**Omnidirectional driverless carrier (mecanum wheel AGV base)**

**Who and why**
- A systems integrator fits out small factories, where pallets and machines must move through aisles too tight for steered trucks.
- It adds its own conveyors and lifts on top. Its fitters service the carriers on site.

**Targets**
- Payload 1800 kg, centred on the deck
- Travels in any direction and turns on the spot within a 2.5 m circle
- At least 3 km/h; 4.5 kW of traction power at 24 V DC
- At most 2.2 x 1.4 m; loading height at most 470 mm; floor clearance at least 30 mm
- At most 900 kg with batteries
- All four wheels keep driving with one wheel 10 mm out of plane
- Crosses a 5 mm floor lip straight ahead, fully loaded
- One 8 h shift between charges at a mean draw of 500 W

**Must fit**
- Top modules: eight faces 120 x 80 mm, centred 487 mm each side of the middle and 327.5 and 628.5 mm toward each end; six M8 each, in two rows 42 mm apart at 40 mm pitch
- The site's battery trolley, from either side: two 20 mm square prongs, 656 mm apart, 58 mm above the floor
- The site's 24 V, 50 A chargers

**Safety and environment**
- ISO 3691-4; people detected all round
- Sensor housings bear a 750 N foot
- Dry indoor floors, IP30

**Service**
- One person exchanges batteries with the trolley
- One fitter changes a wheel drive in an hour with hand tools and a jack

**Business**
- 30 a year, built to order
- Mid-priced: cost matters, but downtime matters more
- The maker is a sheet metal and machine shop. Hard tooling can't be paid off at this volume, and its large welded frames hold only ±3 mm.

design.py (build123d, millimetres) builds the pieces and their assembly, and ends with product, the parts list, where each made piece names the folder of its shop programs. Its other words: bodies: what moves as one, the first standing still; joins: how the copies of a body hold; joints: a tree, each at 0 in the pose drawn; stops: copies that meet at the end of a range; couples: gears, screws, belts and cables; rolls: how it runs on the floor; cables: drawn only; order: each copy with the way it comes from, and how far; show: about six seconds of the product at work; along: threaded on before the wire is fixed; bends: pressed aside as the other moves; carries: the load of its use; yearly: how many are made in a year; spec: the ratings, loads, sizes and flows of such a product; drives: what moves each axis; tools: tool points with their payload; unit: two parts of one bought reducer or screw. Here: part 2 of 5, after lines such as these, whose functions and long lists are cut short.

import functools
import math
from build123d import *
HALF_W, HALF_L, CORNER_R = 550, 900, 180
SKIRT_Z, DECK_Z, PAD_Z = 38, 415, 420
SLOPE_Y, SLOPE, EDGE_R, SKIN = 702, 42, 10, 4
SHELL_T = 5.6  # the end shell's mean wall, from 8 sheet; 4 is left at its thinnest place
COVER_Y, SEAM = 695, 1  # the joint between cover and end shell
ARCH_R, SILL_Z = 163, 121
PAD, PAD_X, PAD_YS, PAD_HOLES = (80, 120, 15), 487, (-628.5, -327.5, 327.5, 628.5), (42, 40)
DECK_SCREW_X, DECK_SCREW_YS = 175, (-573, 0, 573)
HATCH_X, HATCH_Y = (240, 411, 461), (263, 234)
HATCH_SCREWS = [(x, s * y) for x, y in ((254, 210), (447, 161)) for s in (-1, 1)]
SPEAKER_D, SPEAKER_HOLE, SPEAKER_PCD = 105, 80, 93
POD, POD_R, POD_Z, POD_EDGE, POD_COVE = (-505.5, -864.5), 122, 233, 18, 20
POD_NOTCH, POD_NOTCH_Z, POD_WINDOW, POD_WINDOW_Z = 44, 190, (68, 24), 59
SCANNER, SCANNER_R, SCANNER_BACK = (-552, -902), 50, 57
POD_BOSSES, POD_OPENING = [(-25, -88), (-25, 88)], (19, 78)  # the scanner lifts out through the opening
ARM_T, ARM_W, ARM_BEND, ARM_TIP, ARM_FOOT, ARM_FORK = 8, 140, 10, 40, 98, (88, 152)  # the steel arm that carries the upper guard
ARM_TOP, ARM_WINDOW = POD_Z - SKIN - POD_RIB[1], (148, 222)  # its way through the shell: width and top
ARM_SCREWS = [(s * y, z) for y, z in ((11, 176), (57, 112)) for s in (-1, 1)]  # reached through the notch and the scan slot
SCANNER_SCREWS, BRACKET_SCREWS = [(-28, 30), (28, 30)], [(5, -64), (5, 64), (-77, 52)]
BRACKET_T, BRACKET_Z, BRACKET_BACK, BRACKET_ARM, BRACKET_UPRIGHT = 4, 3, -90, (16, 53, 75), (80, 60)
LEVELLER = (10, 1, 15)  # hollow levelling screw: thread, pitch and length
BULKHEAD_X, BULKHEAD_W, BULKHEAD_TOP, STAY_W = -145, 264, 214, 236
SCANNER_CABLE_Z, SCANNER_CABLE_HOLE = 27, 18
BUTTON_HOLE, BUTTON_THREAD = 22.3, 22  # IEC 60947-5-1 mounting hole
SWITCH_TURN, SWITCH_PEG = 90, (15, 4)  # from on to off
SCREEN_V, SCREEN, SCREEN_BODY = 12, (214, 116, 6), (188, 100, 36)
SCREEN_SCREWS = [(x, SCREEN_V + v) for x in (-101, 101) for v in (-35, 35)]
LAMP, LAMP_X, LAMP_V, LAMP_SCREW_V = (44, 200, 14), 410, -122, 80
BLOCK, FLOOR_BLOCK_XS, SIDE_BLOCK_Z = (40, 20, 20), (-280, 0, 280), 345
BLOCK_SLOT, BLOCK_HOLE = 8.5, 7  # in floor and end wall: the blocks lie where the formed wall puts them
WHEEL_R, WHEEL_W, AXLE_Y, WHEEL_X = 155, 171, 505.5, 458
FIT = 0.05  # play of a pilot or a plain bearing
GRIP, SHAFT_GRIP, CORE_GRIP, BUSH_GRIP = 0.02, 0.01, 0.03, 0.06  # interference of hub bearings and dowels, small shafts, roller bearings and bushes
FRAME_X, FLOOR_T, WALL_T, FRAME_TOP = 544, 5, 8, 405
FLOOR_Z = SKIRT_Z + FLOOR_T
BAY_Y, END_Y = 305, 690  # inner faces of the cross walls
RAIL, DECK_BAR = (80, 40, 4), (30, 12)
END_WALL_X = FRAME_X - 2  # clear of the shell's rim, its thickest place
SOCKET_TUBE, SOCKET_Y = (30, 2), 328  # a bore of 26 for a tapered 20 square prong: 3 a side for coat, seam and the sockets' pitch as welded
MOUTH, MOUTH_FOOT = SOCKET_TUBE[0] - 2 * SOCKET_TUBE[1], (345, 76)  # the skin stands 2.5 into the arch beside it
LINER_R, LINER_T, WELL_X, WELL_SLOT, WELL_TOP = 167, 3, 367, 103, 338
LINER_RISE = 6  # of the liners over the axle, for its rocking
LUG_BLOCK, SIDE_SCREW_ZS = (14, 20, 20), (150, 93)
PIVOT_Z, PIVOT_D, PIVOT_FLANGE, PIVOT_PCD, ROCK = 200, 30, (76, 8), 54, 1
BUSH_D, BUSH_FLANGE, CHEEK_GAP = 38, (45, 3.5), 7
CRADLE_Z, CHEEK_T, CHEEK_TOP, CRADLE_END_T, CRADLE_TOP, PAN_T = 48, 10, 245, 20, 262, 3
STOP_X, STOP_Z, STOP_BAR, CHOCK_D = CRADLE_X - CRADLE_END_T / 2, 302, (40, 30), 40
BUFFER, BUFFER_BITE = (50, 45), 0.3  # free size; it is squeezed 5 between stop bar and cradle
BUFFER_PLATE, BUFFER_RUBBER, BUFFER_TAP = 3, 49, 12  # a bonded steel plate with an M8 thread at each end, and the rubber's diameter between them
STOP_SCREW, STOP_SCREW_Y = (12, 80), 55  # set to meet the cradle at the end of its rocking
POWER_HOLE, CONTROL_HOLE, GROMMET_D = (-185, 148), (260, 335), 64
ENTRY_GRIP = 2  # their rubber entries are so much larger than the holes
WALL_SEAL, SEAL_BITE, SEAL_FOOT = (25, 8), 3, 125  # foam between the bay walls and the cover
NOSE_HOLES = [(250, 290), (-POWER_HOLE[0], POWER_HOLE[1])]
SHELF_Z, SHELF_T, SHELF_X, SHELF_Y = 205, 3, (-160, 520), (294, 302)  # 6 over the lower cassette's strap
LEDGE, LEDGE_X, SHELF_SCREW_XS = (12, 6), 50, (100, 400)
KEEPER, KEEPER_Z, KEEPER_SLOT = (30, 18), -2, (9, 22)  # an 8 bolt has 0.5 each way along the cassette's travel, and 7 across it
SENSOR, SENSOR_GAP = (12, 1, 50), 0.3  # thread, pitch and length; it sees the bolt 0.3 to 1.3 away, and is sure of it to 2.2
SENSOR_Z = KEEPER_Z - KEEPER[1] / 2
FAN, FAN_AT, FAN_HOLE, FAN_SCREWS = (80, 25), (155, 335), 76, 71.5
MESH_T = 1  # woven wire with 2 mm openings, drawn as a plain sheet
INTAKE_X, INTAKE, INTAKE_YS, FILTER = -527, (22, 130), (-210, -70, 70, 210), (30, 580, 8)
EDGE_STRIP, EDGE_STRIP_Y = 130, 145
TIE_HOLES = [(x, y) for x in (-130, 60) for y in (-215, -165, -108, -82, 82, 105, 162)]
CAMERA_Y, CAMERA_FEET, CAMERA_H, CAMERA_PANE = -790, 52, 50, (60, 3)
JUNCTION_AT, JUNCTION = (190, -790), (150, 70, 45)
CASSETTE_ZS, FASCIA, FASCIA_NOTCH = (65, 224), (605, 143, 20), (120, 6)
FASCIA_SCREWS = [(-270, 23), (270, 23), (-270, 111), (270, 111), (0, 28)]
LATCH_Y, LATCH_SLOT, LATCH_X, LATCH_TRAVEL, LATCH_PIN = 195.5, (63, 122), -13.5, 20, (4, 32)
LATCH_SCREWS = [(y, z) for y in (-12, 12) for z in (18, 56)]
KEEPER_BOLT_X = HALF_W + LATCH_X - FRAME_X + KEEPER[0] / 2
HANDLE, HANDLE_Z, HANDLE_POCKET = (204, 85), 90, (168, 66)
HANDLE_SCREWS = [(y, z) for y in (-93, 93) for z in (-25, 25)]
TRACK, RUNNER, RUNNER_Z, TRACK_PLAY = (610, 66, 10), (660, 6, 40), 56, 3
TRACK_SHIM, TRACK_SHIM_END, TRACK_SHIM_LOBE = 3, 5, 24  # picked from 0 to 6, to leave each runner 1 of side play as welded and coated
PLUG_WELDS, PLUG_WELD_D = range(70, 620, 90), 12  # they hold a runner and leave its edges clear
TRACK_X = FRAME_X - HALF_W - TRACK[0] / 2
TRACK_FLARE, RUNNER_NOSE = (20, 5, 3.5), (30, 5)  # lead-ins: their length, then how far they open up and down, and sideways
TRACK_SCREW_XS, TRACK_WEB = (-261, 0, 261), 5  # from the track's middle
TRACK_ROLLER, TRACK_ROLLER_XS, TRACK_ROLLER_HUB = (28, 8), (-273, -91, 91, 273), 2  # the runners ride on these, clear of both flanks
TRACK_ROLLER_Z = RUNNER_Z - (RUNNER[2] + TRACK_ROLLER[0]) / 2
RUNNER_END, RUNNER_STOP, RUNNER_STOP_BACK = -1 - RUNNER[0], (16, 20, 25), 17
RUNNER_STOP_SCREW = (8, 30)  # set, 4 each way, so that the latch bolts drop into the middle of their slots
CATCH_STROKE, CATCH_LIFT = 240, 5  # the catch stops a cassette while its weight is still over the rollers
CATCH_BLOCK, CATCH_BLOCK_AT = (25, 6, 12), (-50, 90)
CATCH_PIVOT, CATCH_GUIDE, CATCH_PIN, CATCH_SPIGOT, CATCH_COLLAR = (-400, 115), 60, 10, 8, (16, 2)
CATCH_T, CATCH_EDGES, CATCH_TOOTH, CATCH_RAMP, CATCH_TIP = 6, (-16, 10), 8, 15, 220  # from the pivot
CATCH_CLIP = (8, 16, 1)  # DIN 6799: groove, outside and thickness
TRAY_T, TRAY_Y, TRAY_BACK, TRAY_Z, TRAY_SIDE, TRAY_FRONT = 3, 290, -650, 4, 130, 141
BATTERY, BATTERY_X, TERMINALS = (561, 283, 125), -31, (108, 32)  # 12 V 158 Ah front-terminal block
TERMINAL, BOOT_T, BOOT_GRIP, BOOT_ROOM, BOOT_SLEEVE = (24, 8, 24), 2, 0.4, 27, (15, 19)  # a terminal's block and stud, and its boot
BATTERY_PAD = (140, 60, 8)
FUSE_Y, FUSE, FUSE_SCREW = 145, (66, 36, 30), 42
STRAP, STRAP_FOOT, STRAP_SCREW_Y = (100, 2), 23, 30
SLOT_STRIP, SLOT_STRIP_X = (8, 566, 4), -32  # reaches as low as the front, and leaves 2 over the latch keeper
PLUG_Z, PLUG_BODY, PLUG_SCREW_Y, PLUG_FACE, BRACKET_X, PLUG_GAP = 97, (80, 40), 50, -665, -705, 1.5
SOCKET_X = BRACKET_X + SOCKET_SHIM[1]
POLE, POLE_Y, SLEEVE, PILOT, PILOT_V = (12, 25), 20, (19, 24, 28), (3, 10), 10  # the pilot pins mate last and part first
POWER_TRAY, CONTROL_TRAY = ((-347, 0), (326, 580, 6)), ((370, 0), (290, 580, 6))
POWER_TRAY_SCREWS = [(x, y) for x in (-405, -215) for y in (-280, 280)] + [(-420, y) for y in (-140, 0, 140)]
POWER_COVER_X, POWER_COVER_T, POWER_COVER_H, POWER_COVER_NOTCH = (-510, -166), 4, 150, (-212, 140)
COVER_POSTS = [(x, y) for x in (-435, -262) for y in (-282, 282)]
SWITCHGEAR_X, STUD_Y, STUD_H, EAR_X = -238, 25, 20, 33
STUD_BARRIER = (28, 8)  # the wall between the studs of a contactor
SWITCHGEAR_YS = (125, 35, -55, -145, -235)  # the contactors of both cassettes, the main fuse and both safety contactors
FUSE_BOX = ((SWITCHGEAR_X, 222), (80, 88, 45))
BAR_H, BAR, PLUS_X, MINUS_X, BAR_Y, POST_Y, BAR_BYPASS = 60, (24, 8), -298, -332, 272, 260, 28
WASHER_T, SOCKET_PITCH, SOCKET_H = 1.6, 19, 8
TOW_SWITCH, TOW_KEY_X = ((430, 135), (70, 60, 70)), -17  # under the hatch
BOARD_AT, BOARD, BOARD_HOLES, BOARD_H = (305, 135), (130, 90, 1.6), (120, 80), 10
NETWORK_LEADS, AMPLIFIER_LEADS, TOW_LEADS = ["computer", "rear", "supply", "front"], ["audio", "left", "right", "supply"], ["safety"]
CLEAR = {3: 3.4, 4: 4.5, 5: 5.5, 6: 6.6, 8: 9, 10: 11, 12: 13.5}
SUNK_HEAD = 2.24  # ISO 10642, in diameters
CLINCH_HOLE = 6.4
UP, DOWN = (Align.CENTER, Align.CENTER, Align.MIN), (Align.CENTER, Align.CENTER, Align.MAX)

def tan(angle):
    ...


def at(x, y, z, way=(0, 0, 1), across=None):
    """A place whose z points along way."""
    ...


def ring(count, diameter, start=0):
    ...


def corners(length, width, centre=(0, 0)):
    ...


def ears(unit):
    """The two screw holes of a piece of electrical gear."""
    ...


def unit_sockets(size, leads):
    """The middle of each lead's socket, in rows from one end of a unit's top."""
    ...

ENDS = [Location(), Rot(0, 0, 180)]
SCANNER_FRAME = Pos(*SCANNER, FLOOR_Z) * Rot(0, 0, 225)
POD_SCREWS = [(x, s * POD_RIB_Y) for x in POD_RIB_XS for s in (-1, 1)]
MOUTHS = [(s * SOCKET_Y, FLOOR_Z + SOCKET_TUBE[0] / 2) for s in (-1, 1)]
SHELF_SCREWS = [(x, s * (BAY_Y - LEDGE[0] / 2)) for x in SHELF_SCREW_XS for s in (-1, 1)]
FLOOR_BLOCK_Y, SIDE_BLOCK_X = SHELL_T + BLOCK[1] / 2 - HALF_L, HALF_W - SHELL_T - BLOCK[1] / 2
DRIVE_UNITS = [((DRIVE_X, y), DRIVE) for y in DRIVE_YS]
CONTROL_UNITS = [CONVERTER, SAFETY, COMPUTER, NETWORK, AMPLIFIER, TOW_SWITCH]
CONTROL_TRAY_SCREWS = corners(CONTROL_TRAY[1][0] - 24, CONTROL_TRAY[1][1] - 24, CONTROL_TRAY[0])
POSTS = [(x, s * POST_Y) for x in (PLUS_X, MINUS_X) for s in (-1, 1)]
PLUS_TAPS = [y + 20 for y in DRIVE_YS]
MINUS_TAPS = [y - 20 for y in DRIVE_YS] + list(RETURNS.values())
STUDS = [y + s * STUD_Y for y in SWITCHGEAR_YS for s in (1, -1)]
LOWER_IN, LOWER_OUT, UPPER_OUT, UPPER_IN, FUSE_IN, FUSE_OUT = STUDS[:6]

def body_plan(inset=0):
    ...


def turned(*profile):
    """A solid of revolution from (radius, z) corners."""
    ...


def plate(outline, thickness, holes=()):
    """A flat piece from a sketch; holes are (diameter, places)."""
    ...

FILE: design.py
def make_pivot_bush():
    """Its bore closes by 0.05 as it is pressed in; its flange runs inside the ring of the pin's screws."""
    bore, outside, (flange_d, flange_t) = (PIVOT_D + FIT) / 2, (BUSH_D + BUSH_GRIP) / 2, BUSH_FLANGE
    return turned((bore + 0.5, flange_t), (flange_d / 2, flange_t), (flange_d / 2, 0), (outside, 0), (outside, 0.5 - CHEEK_T), (outside - 0.5, -CHEEK_T), (bore, -CHEEK_T), (bore, flange_t - 0.5))


def make_pivot_pin():
    shank, (flange_d, flange_t), long = (PIVOT_D - FIT) / 2, PIVOT_FLANGE, WALL_T + CHEEK_GAP + CHEEK_T + 2
    blank = turned((0, flange_t), (flange_d / 2 - 0.5, flange_t), (flange_d / 2, flange_t - 0.5), (flange_d / 2, 0), (shank, 0), (shank, 1 - long), (shank - 1, -long), (0, -long))
    with BuildPart() as pin:
        add(blank)
        with Locations([(*p, flange_t) for p in ring(4, PIVOT_PCD, 45)]):
            CounterSinkHole(CLEAR[8] / 2, 8 * SUNK_HEAD / 2, flange_t, 90)
    return pin.part


def make_chock():
    """Locks the rear cradle to the frame; faced or shimmed to the gap as welded."""
    outside, high = CHOCK_D / 2, STOP_Z - CRADLE_TOP
    return turned((CLEAR[8] / 2, 0), (outside - 1, 0), (outside, -1), (outside, 1 - high), (outside - 1, -high), (CLEAR[8] / 2, -high))


def make_buffer():
    """As fitted: both press on the front cradle with about 1.1 kN, and share the body's roll between the axles.
    The lower plate seats the whole face of the rubber on the cradle end's narrow edge."""
    high = STOP_Z - CRADLE_TOP + BUFFER_BITE
    with BuildPart() as buffer:
        Cylinder(BUFFER_RUBBER / 2, high, align=DOWN)
        with Locations(Location(), at(0, 0, -high, (0, 0, -1))):
            Cylinder(BUFFER[0] / 2, BUFFER_PLATE, align=DOWN)
            Hole(4, BUFFER_TAP)
    return buffer.part


# ======== Welded frame

PIVOT_HOLES = [(PIVOT_D, [(0, PIVOT_Z)]), (8, [(x, PIVOT_Z + z) for x, z in ring(4, PIVOT_PCD, 45)])]


def cross_wall(low, half):
    with BuildSketch() as outline:
        with Locations((0, low)):
            Rectangle(2 * half, FRAME_TOP - low, align=(Align.CENTER, Align.MIN))
        chamfer(outline.vertices().group_by(Axis.Y)[-1], 5)
        with Locations([(s * DECK_SCREW_X, DECK_Z - SKIN - DECK_BAR[1]) for s in (-1, 1)]):
            Rectangle(DECK_BAR[0] + 0.6, 20, align=(Align.CENTER, Align.MIN), mode=Mode.SUBTRACT)
    return outline.sketch


def make_bay_wall():
    """One side of the battery tunnel"""
    wall = cross_wall(FLOOR_Z, FRAME_X)
    with BuildSketch() as outline:
        add(wall)
        with Locations([(s * (PAD_X - RAIL[0] / 2 + 99.7), FRAME_TOP - RAIL[1]) for s in (-1, 1)]):
            Rectangle(200, 100, align=(Align.CENTER, Align.MIN), mode=Mode.SUBTRACT)
    tracks, rollers = ([(s * (HALF_W + TRACK_X + x), z + height) for s, z in zip((1, -1), CASSETTE_ZS) for x in xs]
                       for xs, height in ((TRACK_SCREW_XS, RUNNER_Z), (TRACK_ROLLER_XS, TRACK_ROLLER_Z)))
    fan = [(FAN_HOLE, [FAN_AT]), (4, corners(FAN_SCREWS, FAN_SCREWS, FAN_AT))]
    return plate(outline.sketch, WALL_T, [*PIVOT_HOLES, (5, tracks), (8, rollers), (GROMMET_D, [POWER_HOLE, CONTROL_HOLE]), *fan])


def make_end_wall():
    """Closes an axle bay toward the nose, takes its thrust and vents the side rails"""
    screws, vents = ([(s * x, z) for s in (-1, 1)] for x, z in ((SIDE_BLOCK_X, SIDE_BLOCK_Z), (PAD_X, FRAME_TOP - RAIL[1] / 2)))
    return plate(cross_wall(SKIRT_Z, END_WALL_X), WALL_T, [*PIVOT_HOLES, (BLOCK_HOLE, screws), (10, vents), (GROMMET_D, NOSE_HOLES)])


def make_mid_floor():
    with BuildSketch() as outline:
        Rectangle(2 * FRAME_X, 2 * (SOCKET_Y + SOCKET_TUBE[0] / 2))
        with Locations([(0, s * (BAY_Y + WALL_T + 50)) for s in (-1, 1)]):
            Rectangle(2 * WELL_X, 100, mode=Mode.SUBTRACT)
        with Locations([(INTAKE_X, y) for y in INTAKE_YS]):  # the fans draw air in here, over the drives and the batteries
            SlotOverall(INTAKE[1], INTAKE[0], rotation=90, mode=Mode.SUBTRACT)
    return plate(outline.sketch, FLOOR_T, [(5, POWER_TRAY_SCREWS)])


def make_intake_mesh():
    """Under the filter mat, over all four intakes"""
    with BuildSketch() as outline:
        RectangleRounded(*FILTER[:2], 5)
    return plate(outline.sketch, MESH_T)


def make_fan_mesh():
    """Clamped between a fan and the bay wall"""
    with BuildSketch() as outline:
        RectangleRounded(FAN[0], FAN[0], 4)
    return plate(outline.sketch, MESH_T, [(CLEAR[4], corners(FAN_SCREWS, FAN_SCREWS))])


def make_filter_mat():
    """Coarse open-cell foam, 10 pores an inch, over the intakes"""
    with BuildSketch() as outline:
        RectangleRounded(*FILTER[:2], 5)
    return plate(outline.sketch, FILTER[2])


def on_floor(places):
    """Places of the scanner's frame, seen from above."""
    return [tuple((SCANNER_FRAME * Pos(p)).position)[:2] for p in places]


def make_nose_floor():
    body = body_plan(SHELL_T + 2)
    with BuildSketch() as outline:
        add(body)
        split(bisect_by=Plane.XZ.offset(END_Y + WALL_T), keep=Keep.TOP)
        with Locations(POD):
            Circle(POD_R - 2 * SKIN - 1)
        with Locations((0, CAMERA_Y)):  # the line camera looks down through here
            Circle(25, mode=Mode.SUBTRACT)
        with Locations([(x, FLOOR_BLOCK_Y) for x in FLOOR_BLOCK_XS]):
            SlotOverall(BLOCK_SLOT, CLEAR[5], rotation=90, mode=Mode.SUBTRACT)
    tapped = on_floor(BRACKET_SCREWS) + [(s * CAMERA_FEET, CAMERA_Y) for s in (-1, 1)]
    return plate(outline.sketch, FLOOR_T, [(5, tapped), (CLEAR[5], on_floor(POD_BOSSES)), (4, ears((JUNCTION_AT, JUNCTION)))])


def make_bulkhead():
    """Closes the body behind a scanner, and carries the arm of its upper guard."""
    with BuildSketch() as outline:
        Rectangle(BULKHEAD_W, BULKHEAD_TOP - FLOOR_Z, align=(Align.CENTER, Align.MIN))
    return plate(outline.sketch, WALL_T, [(SCANNER_CABLE_HOLE, [(0, SCANNER_CABLE_Z)]), (8, [(y, z - FLOOR_Z) for y, z in ARM_SCREWS])])


def make_bulkhead_stay():
    """Ties the top of a bulkhead to the end wall"""
    side, front = on_floor([(BULKHEAD_X - WALL_T, s * STAY_W / 2) for s in (-1, 1)])
    with BuildSketch() as outline:
        Polygon(side, front, (front[0], -END_Y - WALL_T), (side[0], -END_Y - WALL_T), align=None)
    return plate(outline.sketch, FLOOR_T)


def make_sill():
    """Below the left cassette, with the mouths of the trolley's sockets."""
    with BuildSketch() as outline:
        with Locations((0, SKIRT_Z)):
            Rectangle(2 * (AXLE_Y - ARCH_R), SILL_Z - 0.5 - SKIRT_Z, align=(Align.CENTER, Align.MIN))
            Rectangle(2 * MOUTH_FOOT[0], MOUTH_FOOT[1] - SKIRT_Z, align=(Align.CENTER, Align.MIN))
        with Locations((0, CASSETTE_ZS[0] + KEEPER_Z)):
            Rectangle(2 * BAY_Y, 100, align=(Align.CENTER, Align.MIN), mode=Mode.SUBTRACT)
        with Locations(MOUTHS):
            RectangleRounded(MOUTH, MOUTH, 2, mode=Mode.SUBTRACT)
    return plate(outline.sketch, HALF_W - FRAME_X)


def tube(width, height, wall, length):
    with BuildPart() as part:
        with BuildSketch():
            RectangleRounded(width, height, 2 * wall)
            RectangleRounded(width - 2 * wall, height - 2 * wall, wall, mode=Mode.SUBTRACT)
        extrude(amount=length / 2, both=True)
    return part.part


def make_side_rail():
    """Carries four load pads"""
    return tube(*RAIL, 2 * END_Y)


def make_trolley_socket():
    return tube(SOCKET_TUBE[0], SOCKET_TUBE[0], SOCKET_TUBE[1], FRAME_X - WELL_X)


def flat_bar(length, section, diameter, places):
    """Lies along y, its top on z = 0."""
    with BuildPart() as bar:
        Box(section[0], length, section[1], align=DOWN)
        with Locations(places):
            Hole(diameter / 2)
    return bar.part


def make_deck_bar():
    return flat_bar(2 * COVER_Y - 2, DECK_BAR, 5, [(0, y) for y in DECK_SCREW_YS])


def make_stop_bar():
    """Lies over the end of a cradle, with its buffer or chock and the stop screw"""
    axle = (END_Y + BAY_Y + WALL_T) / 2 - AXLE_Y
    blank = flat_bar(END_Y - BAY_Y - WALL_T, STOP_BAR, CLEAR[8], [(0, axle)])
    with BuildPart() as bar:
        add(blank)
        with Locations((0, axle + STOP_SCREW_Y)):
            Hole(STOP_SCREW[0] / 2)
    return bar.part


def make_shelf_ledge():
    """Carries one side of the shelf"""
    return flat_bar(SHELF_X[1] - LEDGE_X, LEDGE, 5, [(0, x - (LEDGE_X + SHELF_X[1]) / 2) for x in SHELF_SCREW_XS])


def make_latch_keeper():
    """Takes a cassette's two bolts, and the sensor that sees one of them shot"""
    with BuildPart() as keeper:
        Box(KEEPER[0], 2 * BAY_Y, KEEPER[1], align=DOWN)
        with BuildSketch():
            with Locations([(KEEPER_BOLT_X, s * LATCH_Y) for s in (-1, 1)]):
                SlotOverall(KEEPER_SLOT[1], KEEPER_SLOT[0], rotation=90)
        extrude(amount=-KEEPER[1], mode=Mode.SUBTRACT)
        with Locations(at(-KEEPER[0] / 2, LATCH_Y, SENSOR_Z - KEEPER_Z, (1, 0, 0))):
            Cylinder(SENSOR[0] / 2, KEEPER[0] / 2 + KEEPER_BOLT_X, align=UP, mode=Mode.SUBTRACT)
    return keeper.part


def make_screw_lug():
    """Takes a side screw of the cover"""
    return flat_bar(LUG_BLOCK[0], LUG_BLOCK[1:], 5, [(0, 0)])


def make_load_pad():
    with BuildSketch() as outline:
        RectangleRounded(*PAD[:2], 3)
    return plate(outline.sketch, PAD[2], [(8, [(s * PAD_HOLES[0] / 2, k * PAD_HOLES[1]) for s in (-1, 1) for k in (-1, 0, 1)])])


def make_wheel_arch():
    """Its origin lies on the axle; the short leg stands on a trolley socket."""
    with BuildPart() as arch:
        with BuildSketch():
            with Locations((0, LINER_RISE - WHEEL_R)):
                SlotCenterToCenter(2 * WHEEL_R, 2 * (LINER_R + LINER_T), rotation=90)
                SlotCenterToCenter(2 * WHEEL_R, 2 * LINER_R, rotation=90, mode=Mode.SUBTRACT)
            with Locations((0, SKIRT_Z - WHEEL_R)):
                Rectangle(400, 400, align=(Align.CENTER, Align.MAX), mode=Mode.SUBTRACT)
            with Locations((0, FLOOR_Z + SOCKET_TUBE[0] - WHEEL_R)):
                Rectangle(400, 400, align=(Align.MIN, Align.MAX), mode=Mode.SUBTRACT)
        extrude(amount=FRAME_X - WELL_X)
    return arch.part


def make_well_wall():
    """The back of a wheel well, slotted so that a whole drive comes out through it."""
    with BuildSketch() as outline:
        with Locations((AXLE_Y - END_Y, SKIRT_Z - WHEEL_R)):
            Rectangle(END_Y - BAY_Y - WALL_T, WELL_TOP - SKIRT_Z, align=Align.MIN)
        with Locations((0, -WHEEL_R)):
            SlotCenterToCenter(2 * WHEEL_R, 2 * WELL_SLOT, rotation=90, mode=Mode.SUBTRACT)
    return plate(outline.sketch, LINER_T)


def make_shelf():
    """Slides in between the two cassettes with its gear on it; the cables that cross it are tied down through its holes"""
    with BuildSketch() as outline:
        with Locations((SHELF_X[1], 0)):
            Rectangle(SHELF_X[1] - SHELF_X[0], 2 * SHELF_Y[0], align=(Align.MAX, Align.CENTER))  # narrower, to pass the pivot pins
            Rectangle(SHELF_X[1] - LEDGE_X, 2 * SHELF_Y[1], align=(Align.MAX, Align.CENTER))
        with Locations([(x, y + math.copysign(5, y)) for x, y in SHELF_SCREWS]):
            SlotCenterToCenter(10, CLEAR[5], rotation=90, mode=Mode.SUBTRACT)
    return plate(outline.sketch, SHELF_T, [(5, CONTROL_TRAY_SCREWS), (6, TIE_HOLES)])


def socket_bracket(low, high):
    """Stands behind a cassette, from low to high; its origin is the middle of the socket"""
    with BuildSketch() as outline:
        with Locations((0, low)):
            Rectangle(140, high - low, align=(Align.CENTER, Align.MIN))
        RectangleRounded(PLUG_BODY[0] + 1, PLUG_BODY[1] + 1, 3, mode=Mode.SUBTRACT)
    return plate(outline.sketch, FLOOR_T, [(5, [(s * PLUG_SCREW_Y, 0) for s in (-1, 1)])])


def make_socket_bracket():
    """The far end of the shelf lies on it."""
    return socket_bracket(*(z - CASSETTE_ZS[0] - PLUG_Z for z in (FLOOR_Z, SHELF_Z)))


def make_upper_socket_bracket():
    return socket_bracket(SHELF_Z + SHELF_T - CASSETTE_ZS[1] - PLUG_Z, 30)


def make_hatch_frame():
    """Carries the hatch and the deck round it; a driver reaches two screws of the shelf through it"""
    (inner, step, outer), (long, short) = HATCH_X, HATCH_Y
    with BuildSketch() as outline:
        with Locations((inner - 20, 0)):
            Rectangle(step - inner + 45, 2 * (BAY_Y + WALL_T), align=(Align.MIN, Align.CENTER))
            Rectangle(outer - inner + 40, 2 * short + 40, align=(Align.MIN, Align.CENTER))
        with Locations(((inner + outer) / 2, 0)):
            RectangleRounded(outer - inner - 52, 2 * short - 26, 15, mode=Mode.SUBTRACT)
    return plate(outline.sketch, DECK_Z - SKIN - FRAME_TOP, [(5, HATCH_SCREWS), (12, SHELF_SCREWS[2:])])


def folded(points, thickness, width, inside=None):
    """A strip bent along a middle line in the XZ plane, with an inside radius of one thickness unless one is given."""
    with BuildPart() as strip:
        with BuildSketch(Plane.XZ):
            with BuildLine():
                FilletPolyline(*points, radius=(inside or thickness) + thickness / 2)
            trace(line_width=thickness)
        extrude(amount=width / 2, both=True)
    return strip.part


def make_upper_guard_arm():
    """Takes a foot or a knock on the upper guard into the bulkhead; its forked leg slides in over the scanner"""
    x, z, nose_x = BULKHEAD_X + ARM_T / 2, ARM_TOP - ARM_T / 2, ARM_TIP - ARM_W / 2
    angle = folded([(nose_x, z), (x, z), (x, ARM_FOOT)], ARM_T, ARM_W, ARM_BEND)
    with BuildPart() as arm:
        add(angle)
        with Locations((nose_x, 0, z)):
            Cylinder(ARM_W / 2, ARM_T)
        with BuildSketch(Plane.YZ.offset(BULKHEAD_X)):
            with Locations((0, ARM_FORK[1])):
                RectangleRounded(*ARM_FORK, 4, align=(Align.CENTER, Align.MAX))
        extrude(amount=ARM_T, mode=Mode.SUBTRACT)
        with BuildSketch(Plane.XY.offset(ARM_TOP)):  # the guard is slid up to the shell
            with Locations(POD_SCREWS):
                SlotCenterToCenter(5, CLEAR[6])
        extrude(amount=-ARM_T, mode=Mode.SUBTRACT)
        with Locations([at(x, y, z, (1, 0, 0)) for y, z in ARM_SCREWS]):
            Hole(CLEAR[8] / 2, ARM_T)
    return arm.part


def make_scanner_bracket():
    """Stands on three hollow screws, which level the scanner in pitch and roll from above"""
    (tip, inner, outer), (wide, high) = BRACKET_ARM, BRACKET_UPRIGHT
    x, z = -SCANNER_BACK - BRACKET_T / 2, BRACKET_Z + BRACKET_T / 2
    upright = folded([(BRACKET_BACK, z), (x, z), (x, high)], BRACKET_T, wide)
    with BuildPart() as bracket:
        with BuildSketch(Plane.XY.offset(BRACKET_Z)):
            with Locations((tip, 0)):
                RectangleRounded(tip - BRACKET_BACK, 2 * outer, 6, align=(Align.MAX, Align.CENTER))
            with Locations((x - 1.5 * BRACKET_T, 0)):
                Rectangle(100, 2 * inner, align=(Align.MIN, Align.CENTER), mode=Mode.SUBTRACT)
        extrude(amount=BRACKET_T)
        add(upright)
        with Locations([(*p, z) for p in BRACKET_SCREWS]):
            Hole(LEVELLER[0] / 2, BRACKET_T)
        with Locations([at(x, y, z, (1, 0, 0)) for y, z in SCANNER_SCREWS]):
            Hole(CLEAR[5] / 2, BRACKET_T)
        with Locations(at(x, 0, SCANNER_CABLE_Z, (1, 0, 0))):
            Hole(8, BRACKET_T)
    return bracket.part


def make_levelling_screw():
    r, long = LEVELLER[0] / 2, LEVELLER[2]
    blank = turned((2.65, 0), (r - 0.5, 0), (r, 0.5), (r, long - 0.5), (r - 0.5, long), (2.65, long))
    with BuildPart() as part:
        add(blank)
        with BuildSketch(Plane.XY.offset(long)):
            RegularPolygon(3, 6, major_radius=False)
        extrude(amount=-5, mode=Mode.SUBTRACT)
    return part.part


def make_camera_pane():
    """Closes the hole that the line camera looks through"""
    with BuildSketch() as outline:
        Circle(CAMERA_PANE[0] / 2)
    return plate(outline.sketch, CAMERA_PANE[1])


def make_camera_bracket():
    """A bridge over the hole in the floor"""
    side, foot, top = CAMERA_FEET - 16, CAMERA_FEET + 10, CAMERA_H + 1
    strip = folded([(-foot, 1), (-side, 1), (-side, top), (side, top), (side, 1), (foot, 1)], 2, 50)
    with BuildPart() as bracket:
        add(strip)
        with Locations((-CAMERA_FEET, 0), (CAMERA_FEET, 0)):
            Hole(CLEAR[5] / 2)
        with Locations((-17, 0), (17, 0)):
            Hole(CLEAR[4] / 2)
        Hole(7)
    return bracket.part


# ======== Battery cassettes

BACKWARD = (-1, 0, 0)
STRAP_X = BATTERY_X - BATTERY[0]
STRAP_SCREWS = [(STRAP_X - STRAP_FOOT + 10, s * STRAP_SCREW_Y) for s in (-1, 1)]
LATCH_HOLES = [(s * LATCH_Y + y, z) for s in (-1, 1) for y, z in LATCH_SCREWS]
CATCH_PINS = [(CATCH_PIVOT[0] + x, CATCH_PIVOT[1]) for x in (0, CATCH_GUIDE)]
CATCH_CLIP_Z = CATCH_COLLAR[1] + CATCH_T + 0.4
RUNNER_INSET, ROLLER_STUD = BAY_Y - TRAY_Y - RUNNER[1] / 2, WALL_T + TRACK_SHIM
TRACK_ROLLERS_AT = [(x, TRACK_ROLLER_Z - RUNNER_Z) for x in TRACK_ROLLER_XS]


def make_cassette_front():
    """Lies on its back, x along the vehicle."""
    long, high, thick = FASCIA
    with BuildPart() as front:
        with BuildSketch():
            Rectangle(long, high, align=(Align.CENTER, Align.MIN))
            with Locations((-LATCH_Y, 0), (LATCH_Y, 0)):
                RectangleRounded(LATCH_SLOT[0], 2 * LATCH_SLOT[1], 4.5, mode=Mode.SUBTRACT)
            RectangleRounded(FASCIA_NOTCH[0], 2 * FASCIA_NOTCH[1], 4.5, mode=Mode.SUBTRACT)
            with Locations((-long / 2, RUNNER_Z), (long / 2, RUNNER_Z)):
                RectangleRounded(long - 2 * TRAY_Y + 1, TRACK[1] + 3, 4.5, mode=Mode.SUBTRACT)
            with Locations((0, HANDLE_Z)):
                RectangleRounded(HANDLE_POCKET[0] + 1, HANDLE_POCKET[1] + 1, 4.5, mode=Mode.SUBTRACT)
        extrude(amount=thick)
        with Locations([(*p, thick) for p in FASCIA_SCREWS]):
            CounterSinkHole(CLEAR[5] / 2, 5 * SUNK_HEAD / 2, thick, 90)
        with Locations([(y, HANDLE_Z + z) for y, z in HANDLE_SCREWS]):
            Hole(1.4)
    return front.part


def make_cassette_tray():
    """An open box with four folded sides"""
    front, half, bend = -FASCIA[2], TRAY_T / 2, 2 * TRAY_T
    middle, floor = (front + TRAY_BACK) / 2, TRAY_Z + half
    long, wide = front - TRAY_BACK - 2 * bend, 2 * (TRAY_Y - bend)
    ends = folded([(front - half, TRAY_FRONT), (front - half, floor), (TRAY_BACK + half, floor), (TRAY_BACK + half, TRAY_SIDE)], TRAY_T, wide)
    sides = folded([(half - TRAY_Y, TRAY_SIDE), (half - TRAY_Y, floor), (TRAY_Y - half, floor), (TRAY_Y - half, TRAY_SIDE)], TRAY_T, long)
    with BuildPart() as tray:
        add(ends)
        with Locations(Pos(middle, 0, 0) * Rot(0, 0, 90)):
            add(sides)
        with Locations([at(front, y, z, BACKWARD) for y, z in FASCIA_SCREWS + LATCH_HOLES]):
            Hole(CLINCH_HOLE / 2, TRAY_T)
        with Locations((front, 0, TRAY_Z + TRAY_T + BATTERY[2] - 1)):  # the strap hooks in here
            Box(2 * TRAY_T, STRAP[0] + 2, STRAP[1] + 3, align=UP, mode=Mode.SUBTRACT)
        with BuildSketch(Plane.YZ.offset(TRAY_BACK)):
            with Locations((0, PLUG_Z)):
                RectangleRounded(PLUG_BODY[0] + 1, PLUG_BODY[1] + 1, 3)
                with Locations([(y + s * apart, 0) for y, apart in ((0, PLUG_SCREW_Y), (FUSE_Y, FUSE_SCREW)) for s in (-1, 1)]):
                    Circle(CLINCH_HOLE / 2)
        extrude(amount=TRAY_T, mode=Mode.SUBTRACT)
        with Locations(STRAP_SCREWS):
            Hole(CLINCH_HOLE / 2, 10)
        with Locations([at(x, -TRAY_Y, z, (0, -1, 0)) for x, z in CATCH_PINS]):
            Hole(CATCH_SPIGOT / 2 + 0.1, TRAY_T)
    return tray.part


def make_battery_strap():
    """Holds both batteries down and forward"""
    wide, thick = STRAP
    floor, top, back = TRAY_Z + TRAY_T + thick / 2, TRAY_Z + TRAY_T + BATTERY[2] + thick / 2, STRAP_X - thick / 2
    strip = folded([(-FASCIA[2] - 0.2, top), (back, top), (back, floor), (STRAP_X - STRAP_FOOT, floor)], thick, wide)
    with BuildPart() as strap:
        add(strip)
        with Locations(STRAP_SCREWS):
            Hole(CLEAR[5] / 2, 10)
    return strap.part


def make_slot_strip():
    """Under a tray, behind the notches in the lower edge of its front"""
    with BuildPart() as strip:
        Box(*SLOT_STRIP, align=DOWN)
    return strip.part


def make_battery_pad():
    """Foam that packs the batteries in their tray and takes up the scatter of their sizes"""
    with BuildSketch() as outline:
        RectangleRounded(*BATTERY_PAD[:2], 5)
    return plate(outline.sketch, BATTERY_PAD[2])


def make_runner():
    """Lies flat; its nose is tapered to find the track and to climb each roller."""
    (long, thick, high), (nose_long, taper) = RUNNER, RUNNER_NOSE
    half = [(0, taper - high / 2), (nose_long, -high / 2), (long, -high / 2)]
    with BuildSketch() as outline:
        Polygon(*half, *((x, -y) for x, y in reversed(half)), align=None)
        fillet(outline.vertices().group_by(Axis.X)[0], 2)
    return plate(outline.sketch, thick, [(PLUG_WELD_D, [(x, 0) for x in PLUG_WELDS])])


def make_safety_catch():
    """Falls behind its block by its own weight. Once the trolley is under the cassette, a finger lifts its tip"""
    (low, high), tooth = CATCH_EDGES, CATCH_BLOCK_AT[0] - CATCH_STROKE - CATCH_PIVOT[0]
    heel, point = tooth - 4, low - CATCH_TOOTH
    with BuildSketch() as outline:
        Polygon((low, low), (heel - CATCH_TOOTH / tan(CATCH_RAMP), low), (heel, point), (tooth, point), (tooth, low), (CATCH_TIP, low), (CATCH_TIP, low + 10),
                (CATCH_GUIDE + 10, high), (low, high), align=None)
        fillet(outline.vertices().filter_by(lambda v: not 0 < v.X < CATCH_TIP), 4)
        with Locations(Rot(0, 0, -CATCH_LIFT / 2) * Pos(CATCH_GUIDE, 0)):  # the second pin stops it at both ends of its lift
            SlotCenterToCenter(CATCH_GUIDE * tan(CATCH_LIFT) - 0.5, CATCH_PIN + 0.5, rotation=90, mode=Mode.SUBTRACT)
    return plate(outline.sketch, CATCH_T, [(CATCH_PIN + 0.2, [(0, 0)])])


def make_catch_pin():
    """Plug welded into the tray's side"""
    r, spigot, collar, groove, near = CATCH_PIN / 2 - 0.05, CATCH_SPIGOT / 2, CATCH_COLLAR, CATCH_CLIP[0] / 2, CATCH_CLIP_Z
    far, tip = near + CATCH_CLIP[2] + 0.1, near + 3
    return turned((0, -TRAY_T), (spigot, -TRAY_T), (spigot, 0), (collar[0] / 2, 0), (collar[0] / 2, collar[1]), (r, collar[1]), (r, near), (groove, near),
                  (groove, far), (r, far), (r, tip - 0.5), (r - 0.5, tip), (0, tip))


def make_catch_clip():
    groove, outside, thick = CATCH_CLIP
    with BuildPart() as clip:
        with BuildSketch():
            Circle(outside / 2)
            Circle(groove / 2, mode=Mode.SUBTRACT)
            Rectangle(outside, 0.8 * groove, align=(Align.MIN, Align.CENTER), mode=Mode.SUBTRACT)
        extrude(amount=thick)
    return clip.part


def make_catch_block():
    """On the bay wall, in the way of the catch's tooth"""
    with BuildPart() as block:
        Box(*CATCH_BLOCK, align=Align.MIN)
    return block.part


def make_runner_stop():
    """Carries the screw that stops a cassette before its plug bottoms"""
    with BuildPart() as stop:
        Box(*RUNNER_STOP, align=(Align.MAX, Align.CENTER, Align.MIN))
        with Locations(at(0, 0, RUNNER_INSET, (1, 0, 0))):
            Hole(RUNNER_STOP_SCREW[0] / 2)
    return stop.part


FLARE_SLOPE = math.degrees(math.atan(TRACK_FLARE[2] / TRACK_FLARE[0]))
FLARES = [end * Pos(TRACK[0] / 2 - TRACK_FLARE[0], 0, TRACK_WEB) * Rot(0, FLARE_SLOPE, 0) for end in ENDS]

def flare_edge(x):
    """Half the width of a track's mouth, so far out from where it begins to open."""
    return (RUNNER[2] + TRACK_PLAY) / 2 + x * TRACK_FLARE[1] / TRACK_FLARE[0]


def track_plan():
    with BuildSketch() as plan:
        Rectangle(*TRACK[:2])
        with Locations(TRACK_ROLLERS_AT):
            Circle(TRACK_ROLLER[0] / 2 + 2, mode=Mode.SUBTRACT)
    return plan.sketch


def make_track():
    """Guides a runner sideways and keeps it from tipping. Both ends are flared, so it fits either wall; its back lies on z = 0."""
    (long, _, thick), reach, plan = TRACK, 2 * TRACK_FLARE[0], track_plan()
    with BuildPart() as track:
        extrude(plan, amount=thick, dir=(0, 0, 1))
        with Locations((0, 0, TRACK_WEB)):
            Box(long, RUNNER[2] + TRACK_PLAY, thick, align=UP, mode=Mode.SUBTRACT)
        for flare in FLARES:
            with BuildSketch(Plane(flare)):
                Polygon((0, -flare_edge(0)), (reach, -flare_edge(reach)), (reach, flare_edge(reach)), (0, flare_edge(0)), align=None)
            extrude(amount=thick, mode=Mode.SUBTRACT)
            split(bisect_by=Plane(Pos(0, 0, thick - TRACK_WEB) * flare), keep=Keep.BOTTOM)
        with Locations([(x, 0, TRACK_WEB) for x in TRACK_SCREW_XS]):
            CounterSinkHole(CLEAR[5] / 2, 5 * SUNK_HEAD / 2, TRACK_WEB, 90)
    return track.part


def make_track_shim():
    """Packs a track and its rollers off the wall. The one by the catch stays 3; the other takes up the tunnel's width"""
    with BuildSketch() as outline:
        RectangleRounded(TRACK[0] - 2 * TRACK_SHIM_END, TRACK[1], 2)
        with Locations(TRACK_ROLLERS_AT):
            Circle(TRACK_SHIM_LOBE / 2)
    return plate(outline.sketch, TRACK_SHIM, [(CLEAR[5], [(x, 0) for x in TRACK_SCREW_XS]), (CLEAR[8], TRACK_ROLLERS_AT)])


def make_track_roller_stud():
    """Its shoulder lies on z = 0, and a key turns it from the front."""
    near, far = TRACK_ROLLER_HUB, TRACK_ROLLER_HUB + TRACK_ROLLER[1]
    blank = turned((0, -ROLLER_STUD), (3.4, -ROLLER_STUD), (4, 0.6 - ROLLER_STUD), (4, 0), (8, 0), (8, near + 0.95), (6, near + 0.95), (6, far - 0.95), (8, far - 0.95), (8, far), (0, far))
    with BuildPart() as stud:
        add(blank)
        with BuildSketch(Plane.XY.offset(far)):
            RegularPolygon(2.5, 6, major_radius=False)
        extrude(amount=-4, mode=Mode.SUBTRACT)
    return stud.part


def make_track_roller_ring():
    r, near, far = TRACK_ROLLER[0] / 2, TRACK_ROLLER_HUB, TRACK_ROLLER_HUB + TRACK_ROLLER[1]
    return turned((8.2, near), (r - 0.3, near), (r, near + 0.3), (r, far - 0.3), (r - 0.3, far), (8.2, far), (8.2, far - 1), (6.02, far - 1), (6.02, near + 1), (8.2, near + 1))


PLUS_POLE, MINUS_POLE = (at(-BATTERY[0], TERMINALS[0], s * TERMINALS[1], BACKWARD, (0, -1, 0)) for s in (1, -1))


def make_battery():
    """Lies flat, its terminals toward -x."""
    long, wide, high = BATTERY
    with BuildPart() as battery:
        Box(long, wide, high, align=(Align.MAX, Align.CENTER, Align.CENTER))
        fillet(battery.edges(), 4)
        with Locations(PLUS_POLE, MINUS_POLE):
            Box(TERMINAL[0], TERMINAL[0], TERMINAL[1], align=UP)
            Cylinder(4, TERMINAL[2], align=UP)
    return battery.part


def make_terminal_boot():
    """Rides on its lead, grips the terminal's block, and covers stud and lug"""
    side, (lead, reach) = TERMINAL[0] - BOOT_GRIP, BOOT_SLEEVE
    with BuildPart() as boot:
        Box(side + 2 * BOOT_T, side + 2 * BOOT_T, BOOT_ROOM + BOOT_T, align=UP)
        fillet(boot.edges().filter_by(lambda e: e.center().Z > 0), BOOT_T)
        with Locations(at(0, 0, 2 * TERMINAL[1], (1, 0, 0))):
            Cylinder(lead / 2 + BOOT_T, reach, align=UP)
            Cylinder(lead / 2, reach, align=UP, mode=Mode.SUBTRACT)
        Box(side, side, BOOT_ROOM, align=UP, mode=Mode.SUBTRACT)
    return boot.part


def make_handle():
    with BuildPart() as handle:
        with BuildSketch():
            RectangleRounded(*HANDLE, 4)
        extrude(amount=2)
        with BuildSketch():
            RectangleRounded(*HANDLE_POCKET, 5)
        extrude(amount=0.5 - FASCIA[2])
        with BuildSketch(Plane.XY.offset(2)):
            RectangleRounded(HANDLE_POCKET[0] - 5, HANDLE_POCKET[1] - 5, 4)
        extrude(amount=-FASCIA[2], mode=Mode.SUBTRACT)
        with Locations((0, HANDLE_POCKET[1] / 2, 1)):  # the lip that the fingers pull on
            Box(HANDLE_POCKET[0] - 30, 28, 3, align=(Align.CENTER, Align.MAX, Align.MAX))
        with Locations(HANDLE_SCREWS):
            Hole(2)
    return handle.part


def make_latch_body():
    wall = -FASCIA[2] - LATCH_X
    with BuildPart() as body:
        with Locations((wall, 0, TRAY_Z)):
            Box(2, 34, 66, align=(Align.MIN, Align.CENTER, Align.MIN))
            Box(15, 14, 66, align=(Align.MIN, Align.CENTER, Align.MIN))
        Hole(4.05)
        with BuildSketch(Plane.YZ):  # the bolt's pin runs in here
            with Locations((0, LATCH_PIN[1] + LATCH_TRAVEL / 2)):
                SlotCenterToCenter(LATCH_TRAVEL, LATCH_PIN[0] + 0.06, rotation=90)
        extrude(amount=-LATCH_X, mode=Mode.SUBTRACT)
        with Locations([at(wall, y, z, BACKWARD) for y, z in LATCH_SCREWS]):
            Hole(CLEAR[5] / 2, 3)
    return body.part


def make_latch_bolt():
    tip = 0.5 - LATCH_TRAVEL
    shank = turned((0, tip), (3, tip), (4, tip + 2), (4, 83), (6, 84), (6, 88), (0, 88))
    with BuildPart() as bolt:
        add(shank)
        with Locations(at(0, 0, LATCH_PIN[1], (1, 0, 0))):
            Cylinder(LATCH_PIN[0] / 2, -LATCH_X - 0.5, align=UP)
    return bolt.part


def make_latch_sensor():
    """Its face lies on z = 0."""
    r, long = SENSOR[0] / 2, SENSOR[2]
    return turned((0, 0), (r - 0.6, 0), (r, 0.6), (r, long), (0, long))


def connector(nose):
    """The flange, rear body and nose of one half of a blind-mating pair."""
    with BuildPart() as half:
        with BuildSketch():
            RectangleRounded(2 * PLUG_SCREW_Y + 18, PLUG_BODY[1] + 10, 4)
        extrude(amount=5)
        with BuildSketch(Plane.XY.offset(-30)):
            RectangleRounded(*PLUG_BODY, 3)
        extrude(amount=30 + nose)
        with Locations((-PLUG_SCREW_Y, 0), (PLUG_SCREW_Y, 0)):
            Hole(CLEAR[5] / 2)
    return half.part


def make_battery_plug():
    """Live outside the vehicle, so its contacts are shrouded sleeves."""
    nose = TRAY_BACK - PLUG_FACE
    half = connector(nose)
    with BuildPart() as plug:
        add(half)
        with BuildSketch(Plane.XY.offset(nose)):  # room for the socket's sleeves
            with Locations((-POLE_Y, 0), (POLE_Y, 0)):
                Circle(SLEEVE[1] / 2 + 0.3)
                Circle(SLEEVE[0] / 2 - 0.3, mode=Mode.SUBTRACT)
        extrude(amount=-SLEEVE[2], mode=Mode.SUBTRACT)
        with Locations((-POLE_Y, 0, nose), (POLE_Y, 0, nose)):
            CounterSinkHole(POLE[0] / 2 + 0.1, POLE[0] / 2 + 2, POLE[1] + 2, 90)
        with Locations((0, -PILOT_V, nose), (0, PILOT_V, nose)):
            CounterSinkHole(PILOT[0] / 2 + 0.1, PILOT[0], PILOT[1], 90)
    return plug.part


def make_battery_socket():
    """Its pins have insulated tips and stand in sleeves; they are dead while its cassette is out."""
    nose = PLUG_FACE - SOCKET_X - PLUG_GAP
    half = connector(nose)
    with BuildPart() as socket:
        add(half)
        with Locations((-POLE_Y, 0, nose), (POLE_Y, 0, nose)):
            Cylinder(POLE[0] / 2, POLE[1], align=UP)
        chamfer(socket.faces().group_by(Axis.Z)[-1].edges(), 2)
        with BuildSketch(Plane.XY.offset(nose)):
            with Locations((-POLE_Y, 0), (POLE_Y, 0)):
                Circle(SLEEVE[1] / 2)
                Circle(SLEEVE[0] / 2, mode=Mode.SUBTRACT)
        extrude(amount=SLEEVE[2])
        chamfer(socket.faces().group_by(Axis.Z)[-1].edges(), 1)
        with Locations((0, -PILOT_V, nose), (0, PILOT_V, nose)):
            Cylinder(PILOT[0] / 2, PILOT[1], align=UP)
    return socket.part


def make_battery_fuse():
    with BuildPart() as holder:
        Box(*FUSE, align=UP)
        fillet(holder.edges().group_by(Axis.Z)[-1], 3)
        with BuildSketch():
            SlotCenterToCenter(2 * FUSE_SCREW, 16)
        extrude(amount=3)
        with Locations((-FUSE_SCREW, 0), (FUSE_SCREW, 0)):
            Hole(CLEAR[5] / 2)
    return holder.part


# ======== Electrical gear


def gear_tray(tray, holes):
    centre, (length, width, thickness) = tray
    with BuildSketch() as outline:
        with Locations(centre):
            RectangleRounded(length, width, 6)
    return plate(outline.sketch, thickness, holes)


def make_power_tray():
    """Spreads the servo drives' heat into the floor."""
    switchgear = [(SWITCHGEAR_X + s * EAR_X, y) for y in SWITCHGEAR_YS for s in (-1, 1)]
    return gear_tray(POWER_TRAY, [(CLEAR[5], POWER_TRAY_SCREWS), (4, [p for unit in [*DRIVE_UNITS, FUSE_BOX] for p in ears(unit)] + switchgear), (5, POSTS + COVER_POSTS)])


def make_power_cover():
    """Keeps hands and dropped tools off the bars while the upper cassette is out; the cables come down through its notches."""
    (far, near), (notch_x, notch_wide) = POWER_COVER_X, POWER_COVER_NOTCH
    with BuildSketch() as outline:
        with Locations((far, 0)):
            RectangleRounded(near - far, POWER_TRAY[1][1], 6, align=(Align.MIN, Align.CENTER))
        with Locations((notch_x, -EDGE_STRIP_Y), (notch_x, EDGE_STRIP_Y)):
            RectangleRounded(100, notch_wide, 8, align=(Align.MIN, Align.CENTER), mode=Mode.SUBTRACT)
    return plate(outline.sketch, POWER_COVER_T, [(CLEAR[5], COVER_POSTS)])


def make_control_tray():
    return gear_tray(CONTROL_TRAY, [(CLEAR[5], CONTROL_TRAY_SCREWS), (4, [p for unit in CONTROL_UNITS for p in ears(unit)]), (3, corners(*BOARD_HOLES, BOARD_AT))])


def make_link_bar():
    span = SWITCHGEAR_YS[0] - SWITCHGEAR_YS[1] - 2 * STUD_Y
    with BuildSketch() as outline:
        RectangleRounded(BAR[0], span + BAR[0], 4)
    return plate(outline.sketch, BAR[1], [(CLEAR[8], [(0, -span / 2), (0, span / 2)])])


def make_joining_bar():
    """From the contactors of both cassettes to the main fuse, round the upper cassette's stud."""
    half = BAR[0] / 2
    with BuildSketch() as outline:
        with Locations((-half, FUSE_IN - half)):
            Rectangle(BAR_BYPASS + BAR[0], LOWER_OUT - FUSE_IN + BAR[0], align=Align.MIN)
        with Locations((-half, FUSE_IN + half)):
            Rectangle(BAR_BYPASS, UPPER_OUT - FUSE_IN - BAR[0], align=Align.MIN, mode=Mode.SUBTRACT)
        fillet(outline.vertices(), 4)
    return plate(outline.sketch, BAR[1], [(CLEAR[8], [(0, y) for y in (LOWER_OUT, UPPER_OUT, FUSE_IN)])])


def make_plus_bar():
    stud = (SWITCHGEAR_X - PLUS_X, STUDS[-1])
    with BuildSketch() as outline:
        Rectangle(BAR[0], 2 * BAR_Y)
        with Locations((0, stud[1])):
            Rectangle(stud[0] + BAR[0] / 2, BAR[0], align=(Align.MIN, Align.CENTER))
        fillet(outline.vertices(), 4)
    return plate(outline.sketch, BAR[1], [(CLEAR[8], [stud]), (CLEAR[5], [(0, -POST_Y), (0, POST_Y)]), (8, [(0, y) for y in PLUS_TAPS])])


def make_minus_bar():
    with BuildSketch() as outline:
        RectangleRounded(BAR[0], 2 * BAR_Y, 4)
    return plate(outline.sketch, BAR[1], [(CLEAR[5], [(0, -POST_Y), (0, POST_Y)]), (8, [(0, y) for y in MINUS_TAPS])])


def make_signal_board():
    with BuildSketch() as outline:
        RectangleRounded(*BOARD[:2], 3)
    return plate(outline.sketch, BOARD[2], [(3.2, corners(*BOARD_HOLES))])


def cable_lug(size):
    """A tube lug for M8, angled upward."""
    palm, offset, barrel_d, high = size
    with BuildPart() as lug:
        with BuildSketch():
            Circle(9)
            Rectangle(offset, barrel_d - 2, align=(Align.MIN, Align.CENTER))
        extrude(amount=palm)
        with Locations((offset, 0)):
            Cylinder(barrel_d / 2, high, align=UP)
        Hole(4.2)
    return lug.part


def gear_box(size, leads, fins=0):
    """A cased unit with a mounting ear at each end and a keyed socket on top for each of its leads."""
    length, width, height = size
    sockets = list(unit_sockets(size, leads).values())
    with BuildPart() as box:
        Box(length, width, height, align=UP)
        fillet(box.edges().filter_by(Axis.Z), 3)
        Box(length + 24, width - 20, 3, align=UP)
        with BuildSketch(Plane.XY.offset(height)):
            with Locations(sockets):
                Rectangle(SOCKET_PITCH - 3, SOCKET_PITCH - 3)
                Trapezoid(SOCKET_PITCH - 6, SOCKET_PITCH - 8, 75, mode=Mode.SUBTRACT)
        extrude(amount=SOCKET_H)
        if fins:
            with Locations((6 - length / 2, 0, height)), GridLocations(1, (width - 10) / fins, 1, fins):
                Box(length / 2 + sockets[-1][0] - SOCKET_PITCH, 4, 8, align=(Align.MIN, Align.CENTER, Align.MAX), mode=Mode.SUBTRACT)
        with Locations(ears(((0, 0), size))):
            Hole(CLEAR[4] / 2)
    return box.part


def make_tow_switch():
    size = TOW_SWITCH[1]
    box = gear_box(size, TOW_LEADS)
    with BuildPart() as switch:
        add(box)
        with Locations((TOW_KEY_X, 0, size[2])):
            Cylinder(14, 10, align=UP)
            Box(2, 8, 18, align=UP)
            with Locations(at(0, 0, 26, (1, 0, 0))):
                Cylinder(11, 2)
    return switch.part


def make_fan():
    side, deep = FAN
    with BuildPart() as fan:
        with BuildSketch():
            RectangleRounded(side, side, 4)
            Circle(FAN_HOLE / 2, mode=Mode.SUBTRACT)
            Circle(16)
        extrude(amount=deep)
        with PolarLocations(FAN_HOLE / 2 - 11, 7), Locations((0, 0, deep / 2)):
            Box(24, 18, 1.2, rotation=(40, 0, 0))
        with Locations(corners(FAN_SCREWS, FAN_SCREWS)):
            Hole(CLEAR[4] / 2)
    return fan.part


def switchgear(body):
    """A foot with two ears, and two M8 studs that carry the bars."""
    with BuildPart() as unit:
        add(body)
        with BuildSketch():
            SlotCenterToCenter(2 * EAR_X, 14)
        extrude(amount=3)
        with Locations((0, -STUD_Y), (0, STUD_Y)):
            Cylinder(9, BAR_H, align=UP)
            Cylinder(4, BAR_H + STUD_H, align=UP)
        with Locations((-EAR_X, 0), (EAR_X, 0)):
            Hole(CLEAR[4] / 2)
    return unit.part


def make_contactor():
    with BuildPart() as body:
        with BuildSketch():
            SlotOverall(80, 54, rotation=90)
        extrude(amount=BAR_H - 6)
        fillet(body.edges().group_by(Axis.Z)[-1], 4)
        Box(*STUD_BARRIER, BAR_H + STUD_H, align=UP)
    return switchgear(body.part)


def make_main_fuse():
    with BuildPart() as body:
        Box(44, 80, BAR_H - 15, align=UP)
        Box(16, 2 * STUD_Y, BAR_H - 2, align=UP)
    return switchgear(body.part)


def post(across_flats, height, thread, stud):
    """A hexagon spacer with a stud below and a tapped hole on top."""
    with BuildPart() as part:
        with BuildSketch():
            RegularPolygon(across_flats / 2, 6, major_radius=False)
        extrude(amount=height)
        Cylinder(thread / 2, stud, align=DOWN)
        with Locations((0, 0, height)):
            Hole(thread / 2, 2 * thread + 1)
    return part.part


def make_grommet(hole=GROMMET_D, rim=3, deep=4):
    groove, lip, wall = hole / 2, hole / 2 + rim, WALL_T
    return turned((groove - deep, -2.5), (lip, -2.5), (lip, 0), (groove, 0), (groove, wall), (lip, wall), (lip, wall + 2.5), (groove - deep, wall + 2.5))


def cable_entry(*ways):
    """A split rubber insert that shuts a hole in a bay wall or end wall and grips each cable; it is laid round cables that have their plugs on."""
    grommet = make_grommet(rim=2.5)
    with BuildPart() as entry:
        add(grommet)
        Cylinder((GROMMET_D + ENTRY_GRIP) / 2, WALL_T, align=UP)
        for d, x, y in ways:
            with Locations((x, y)):
                Hole(d / 2)
    return entry.part


def wall_seal(length):
    """Foam strip on the outer face of a bay wall, pressed by the deck."""
    with BuildPart() as strip:
        Box(length, *WALL_SEAL, align=(Align.CENTER, Align.MAX, Align.MIN))
    return strip.part


def make_side_seal():
    """Foam strip down the end of a bay wall, pressed by the cover's side and clipped at its bend."""
    with BuildSketch() as outline:
        Rectangle(WALL_SEAL[0], DECK_Z - SKIN + SEAL_BITE - SEAL_FOOT, align=Align.MAX)
        chamfer(outline.vertices().sort_by_distance((0, 0))[0], EDGE_R - SKIN)
    with BuildPart() as strip:
        extrude(outline.sketch, amount=WALL_SEAL[1] / 2, both=True)
    return strip.part


def make_edge_strip():
    """Covers the shelf's edge where cables bend over it."""
    with BuildPart() as strip:
        with Locations((3, 0, SHELF_T / 2)):
            Box(10, EDGE_STRIP, SHELF_T + 4)
        fillet(strip.edges().filter_by(Axis.Y), 1.5)
        Box(10, EDGE_STRIP, SHELF_T, align=(Align.MIN, Align.CENTER, Align.MIN), mode=Mode.SUBTRACT)
    return strip.part


def make_line_camera():
    with BuildPart() as camera:
        Box(46, 44, 26, align=DOWN)
        Cylinder(10, 42, align=DOWN)
        with Locations((0, 0, -26)):  # ring lamp
            Cylinder(21, 8, align=DOWN)
        with Locations((-17, 0), (17, 0)):
            Hole(2, 8)
    return camera.part


# ======== Sensors, lamps and controls


def make_scanner_base():
    with BuildPart() as base:
        with BuildSketch(Plane.XY.offset(2)):
            Circle(SCANNER_R)
            Rectangle(SCANNER_BACK, 2 * SCANNER_R, align=(Align.MAX, Align.CENTER))
        extrude(amount=45)
        chamfer(base.edges().group_by(Axis.Z)[-1], 2)
        with Locations((SCANNER_R, 0, POD_WINDOW_Z - FLOOR_Z)):  # display
            Box(8, 34, 14, mode=Mode.SUBTRACT)
        with Locations([at(-SCANNER_BACK, y, z, BACKWARD) for y, z in SCANNER_SCREWS]):
            Hole(2.5, 10)
    return base.part


def make_scanner_hood():
    optics = turned((0, 47), (46, 47), (44, 52), (25, 53), (25, 60), (39, 82), (39, 102), (35, 106), (0, 106))
    with BuildPart() as hood:
        add(optics)
        with Locations((2 - SCANNER_BACK, 0, 47)):
            Box(22, 70, 57, align=(Align.MIN, Align.CENTER, Align.MIN))
    return hood.part


def make_speaker():
    rim = SPEAKER_D / 2
    grooves = [p for r in range(4, 40, 4) for p in ((r, 4), (r, 3), (r + 1.5, 3), (r + 1.5, 4))]
    blank = turned((0, 4), *grooves, (rim - 1, 4), (rim, 3), (rim, 0), (SPEAKER_HOLE / 2 - 1, 0), (SPEAKER_HOLE / 2 - 1, -10), (24, -22), (24, -36), (0, -36))
    with BuildPart() as speaker:
        add(blank)
        with Locations([(*p, 4) for p in ring(3, SPEAKER_PCD)]):
            CounterSinkHole(CLEAR[4] / 2, 4 * SUNK_HEAD / 2, 4, 90)
    return speaker.part


def make_light_bar_base():
    with BuildPart() as base:
        with BuildSketch():
            RectangleRounded(*LAMP[:2], 10)
        extrude(amount=LAMP[2])
        fillet(base.edges().group_by(Axis.Z)[-1], 3)
        with Locations((0, -LAMP_SCREW_V), (0, LAMP_SCREW_V)):
            Hole(2, 10)
    return base.part


def make_light_bar_lens():
    with BuildPart() as lens:
        with BuildSketch(Plane.XY.offset(LAMP[2])):
            RectangleRounded(LAMP[0] - 10, LAMP[1] - 10, 7)
        extrude(amount=10, taper=12)
        fillet(lens.edges().group_by(Axis.Z)[-1], 3)
        with Locations((0, 0, LAMP[2] + 10)), GridLocations(1, 14, 1, 12):  # a dimple over each diode
            Cone(3, 5, 1, align=DOWN, mode=Mode.SUBTRACT)
    return lens.part


def panel_unit(*head, behind=36):
    """A head on the plate's face, with a threaded barrel and its contacts behind."""
    barrel_r = BUTTON_THREAD / 2
    return turned(*head, (barrel_r, 0), (barrel_r, -16), (barrel_r - 1.5, -16), (barrel_r - 1.5, -behind), (0, -behind))


def make_button_body():
    return panel_unit((0, 6), (11.5, 6), (11.5, 10), (13.5, 10), (14.5, 9), (14.5, 0))


def make_button_cap():
    return turned((0, 6), (11.4, 6), (11.4, 10), (10.4, 11), (0, 11))


def make_stop_body():
    return panel_unit((0, 22), (10, 22), (10, 16), (14, 15), (15, 13), (15, 0), behind=48)


def make_stop_mushroom():
    blank = turned((0, 22), (12, 22), (12, 25), (18, 27), (18, 35), (16, 38), (10, 40), (0, 40))
    with BuildPart() as mushroom:
        add(blank)
        with PolarLocations(20.5, 8):  # flutes to twist it free
            Hole(4)
    return mushroom.part


def make_main_switch_body():
    stem = panel_unit((0, 20), (30, 20), (32, 6), (32, 0), behind=52)
    with BuildPart() as body:
        add(stem)
        with BuildSketch():
            RectangleRounded(82, 82, 6)
        extrude(amount=7)
        with Locations((0, 0, 20)):
            Hole(5.05, 14)
        with BuildSketch(Plane.XY.offset(20)):  # the knob's peg runs in here
            SlotArc(Edge.make_circle(SWITCH_PEG[0], start_angle=0, end_angle=SWITCH_TURN), SWITCH_PEG[1] + 0.06)
        extrude(amount=5, dir=(0, 0, -1), mode=Mode.SUBTRACT)
    return body.part


def make_main_switch_knob():
    cup = turned((0, 6), (5, 6), (5, 20.1), (38, 20.1), (40, 34), (37, 34), (35, 24), (0, 24))
    with BuildPart() as knob:
        add(cup)
        with Locations((SWITCH_PEG[0], 0, 16)):
            Cylinder(SWITCH_PEG[1] / 2, 5, align=UP)
        with BuildSketch(Plane.XY.offset(23)):
            SlotOverall(74, 16, rotation=-20)
        extrude(amount=15, taper=4)
    return knob.part


def make_beacon_base():
    return panel_unit((0, 24), (40, 24), (40, 3), (38, 0), behind=24)


def make_beacon_lens():
    blank = turned((0, 24), (42, 24), (41, 52), (0, 54))
    with BuildPart() as lens:
        add(blank)
        fillet(lens.edges().filter_by(GeomType.CIRCLE).sort_by(Axis.Z)[-1], 9)
        with Locations((0, 0, 54)):  # the sounder's mouth
            Hole(2, 6)
    return lens.part


def make_ethernet_port():
    """With its screw cap and the cap's tether."""
    port = panel_unit((0, 20), (13, 20), (17, 17), (17, 6), (15, 6), (15, 3), (18, 3), (18, 0), behind=30)
    with BuildPart() as part:
        add(port)
        with BuildSketch(Plane.XY.offset(8)):
            with Locations((32, 0)):
                SlotOverall(40, 9)
        extrude(amount=2)
        with Locations((47, 0, 0)):
            Cylinder(3, 9, align=UP)
    return part.part


def make_usb_port():
    port = panel_unit((0, 1), (11.5, 1), (11.5, 0), behind=26)
    with BuildPart() as part:
        add(port)
        with BuildSketch():
            RectangleRounded(24, 26, 1)
        extrude(amount=1.5)
        with Locations((0, 0, 1.5)):
            Box(12.5, 5.2, 10, align=DOWN, mode=Mode.SUBTRACT)
    return part.part


def make_panel_nut():
    with BuildPart() as nut:
        with BuildSketch():
            RegularPolygon(12.5, 6, major_radius=False)
            Circle(BUTTON_THREAD / 2, mode=Mode.SUBTRACT)
        extrude(amount=4)
    return nut.part


def make_touch_panel():
    with BuildPart() as panel:
        with BuildSketch():
            RectangleRounded(*SCREEN[:2], 4)
        extrude(amount=SCREEN[2])
        Box(*SCREEN_BODY, align=DOWN)
        with Locations((0, 0, SCREEN[2])):
            Box(154, 86, 1, align=DOWN, mode=Mode.SUBTRACT)
        with Locations([(x, v - SCREEN_V) for x, v in SCREEN_SCREWS]):
            Hole(1.5, SCREEN[2] - 1)
    return panel.part
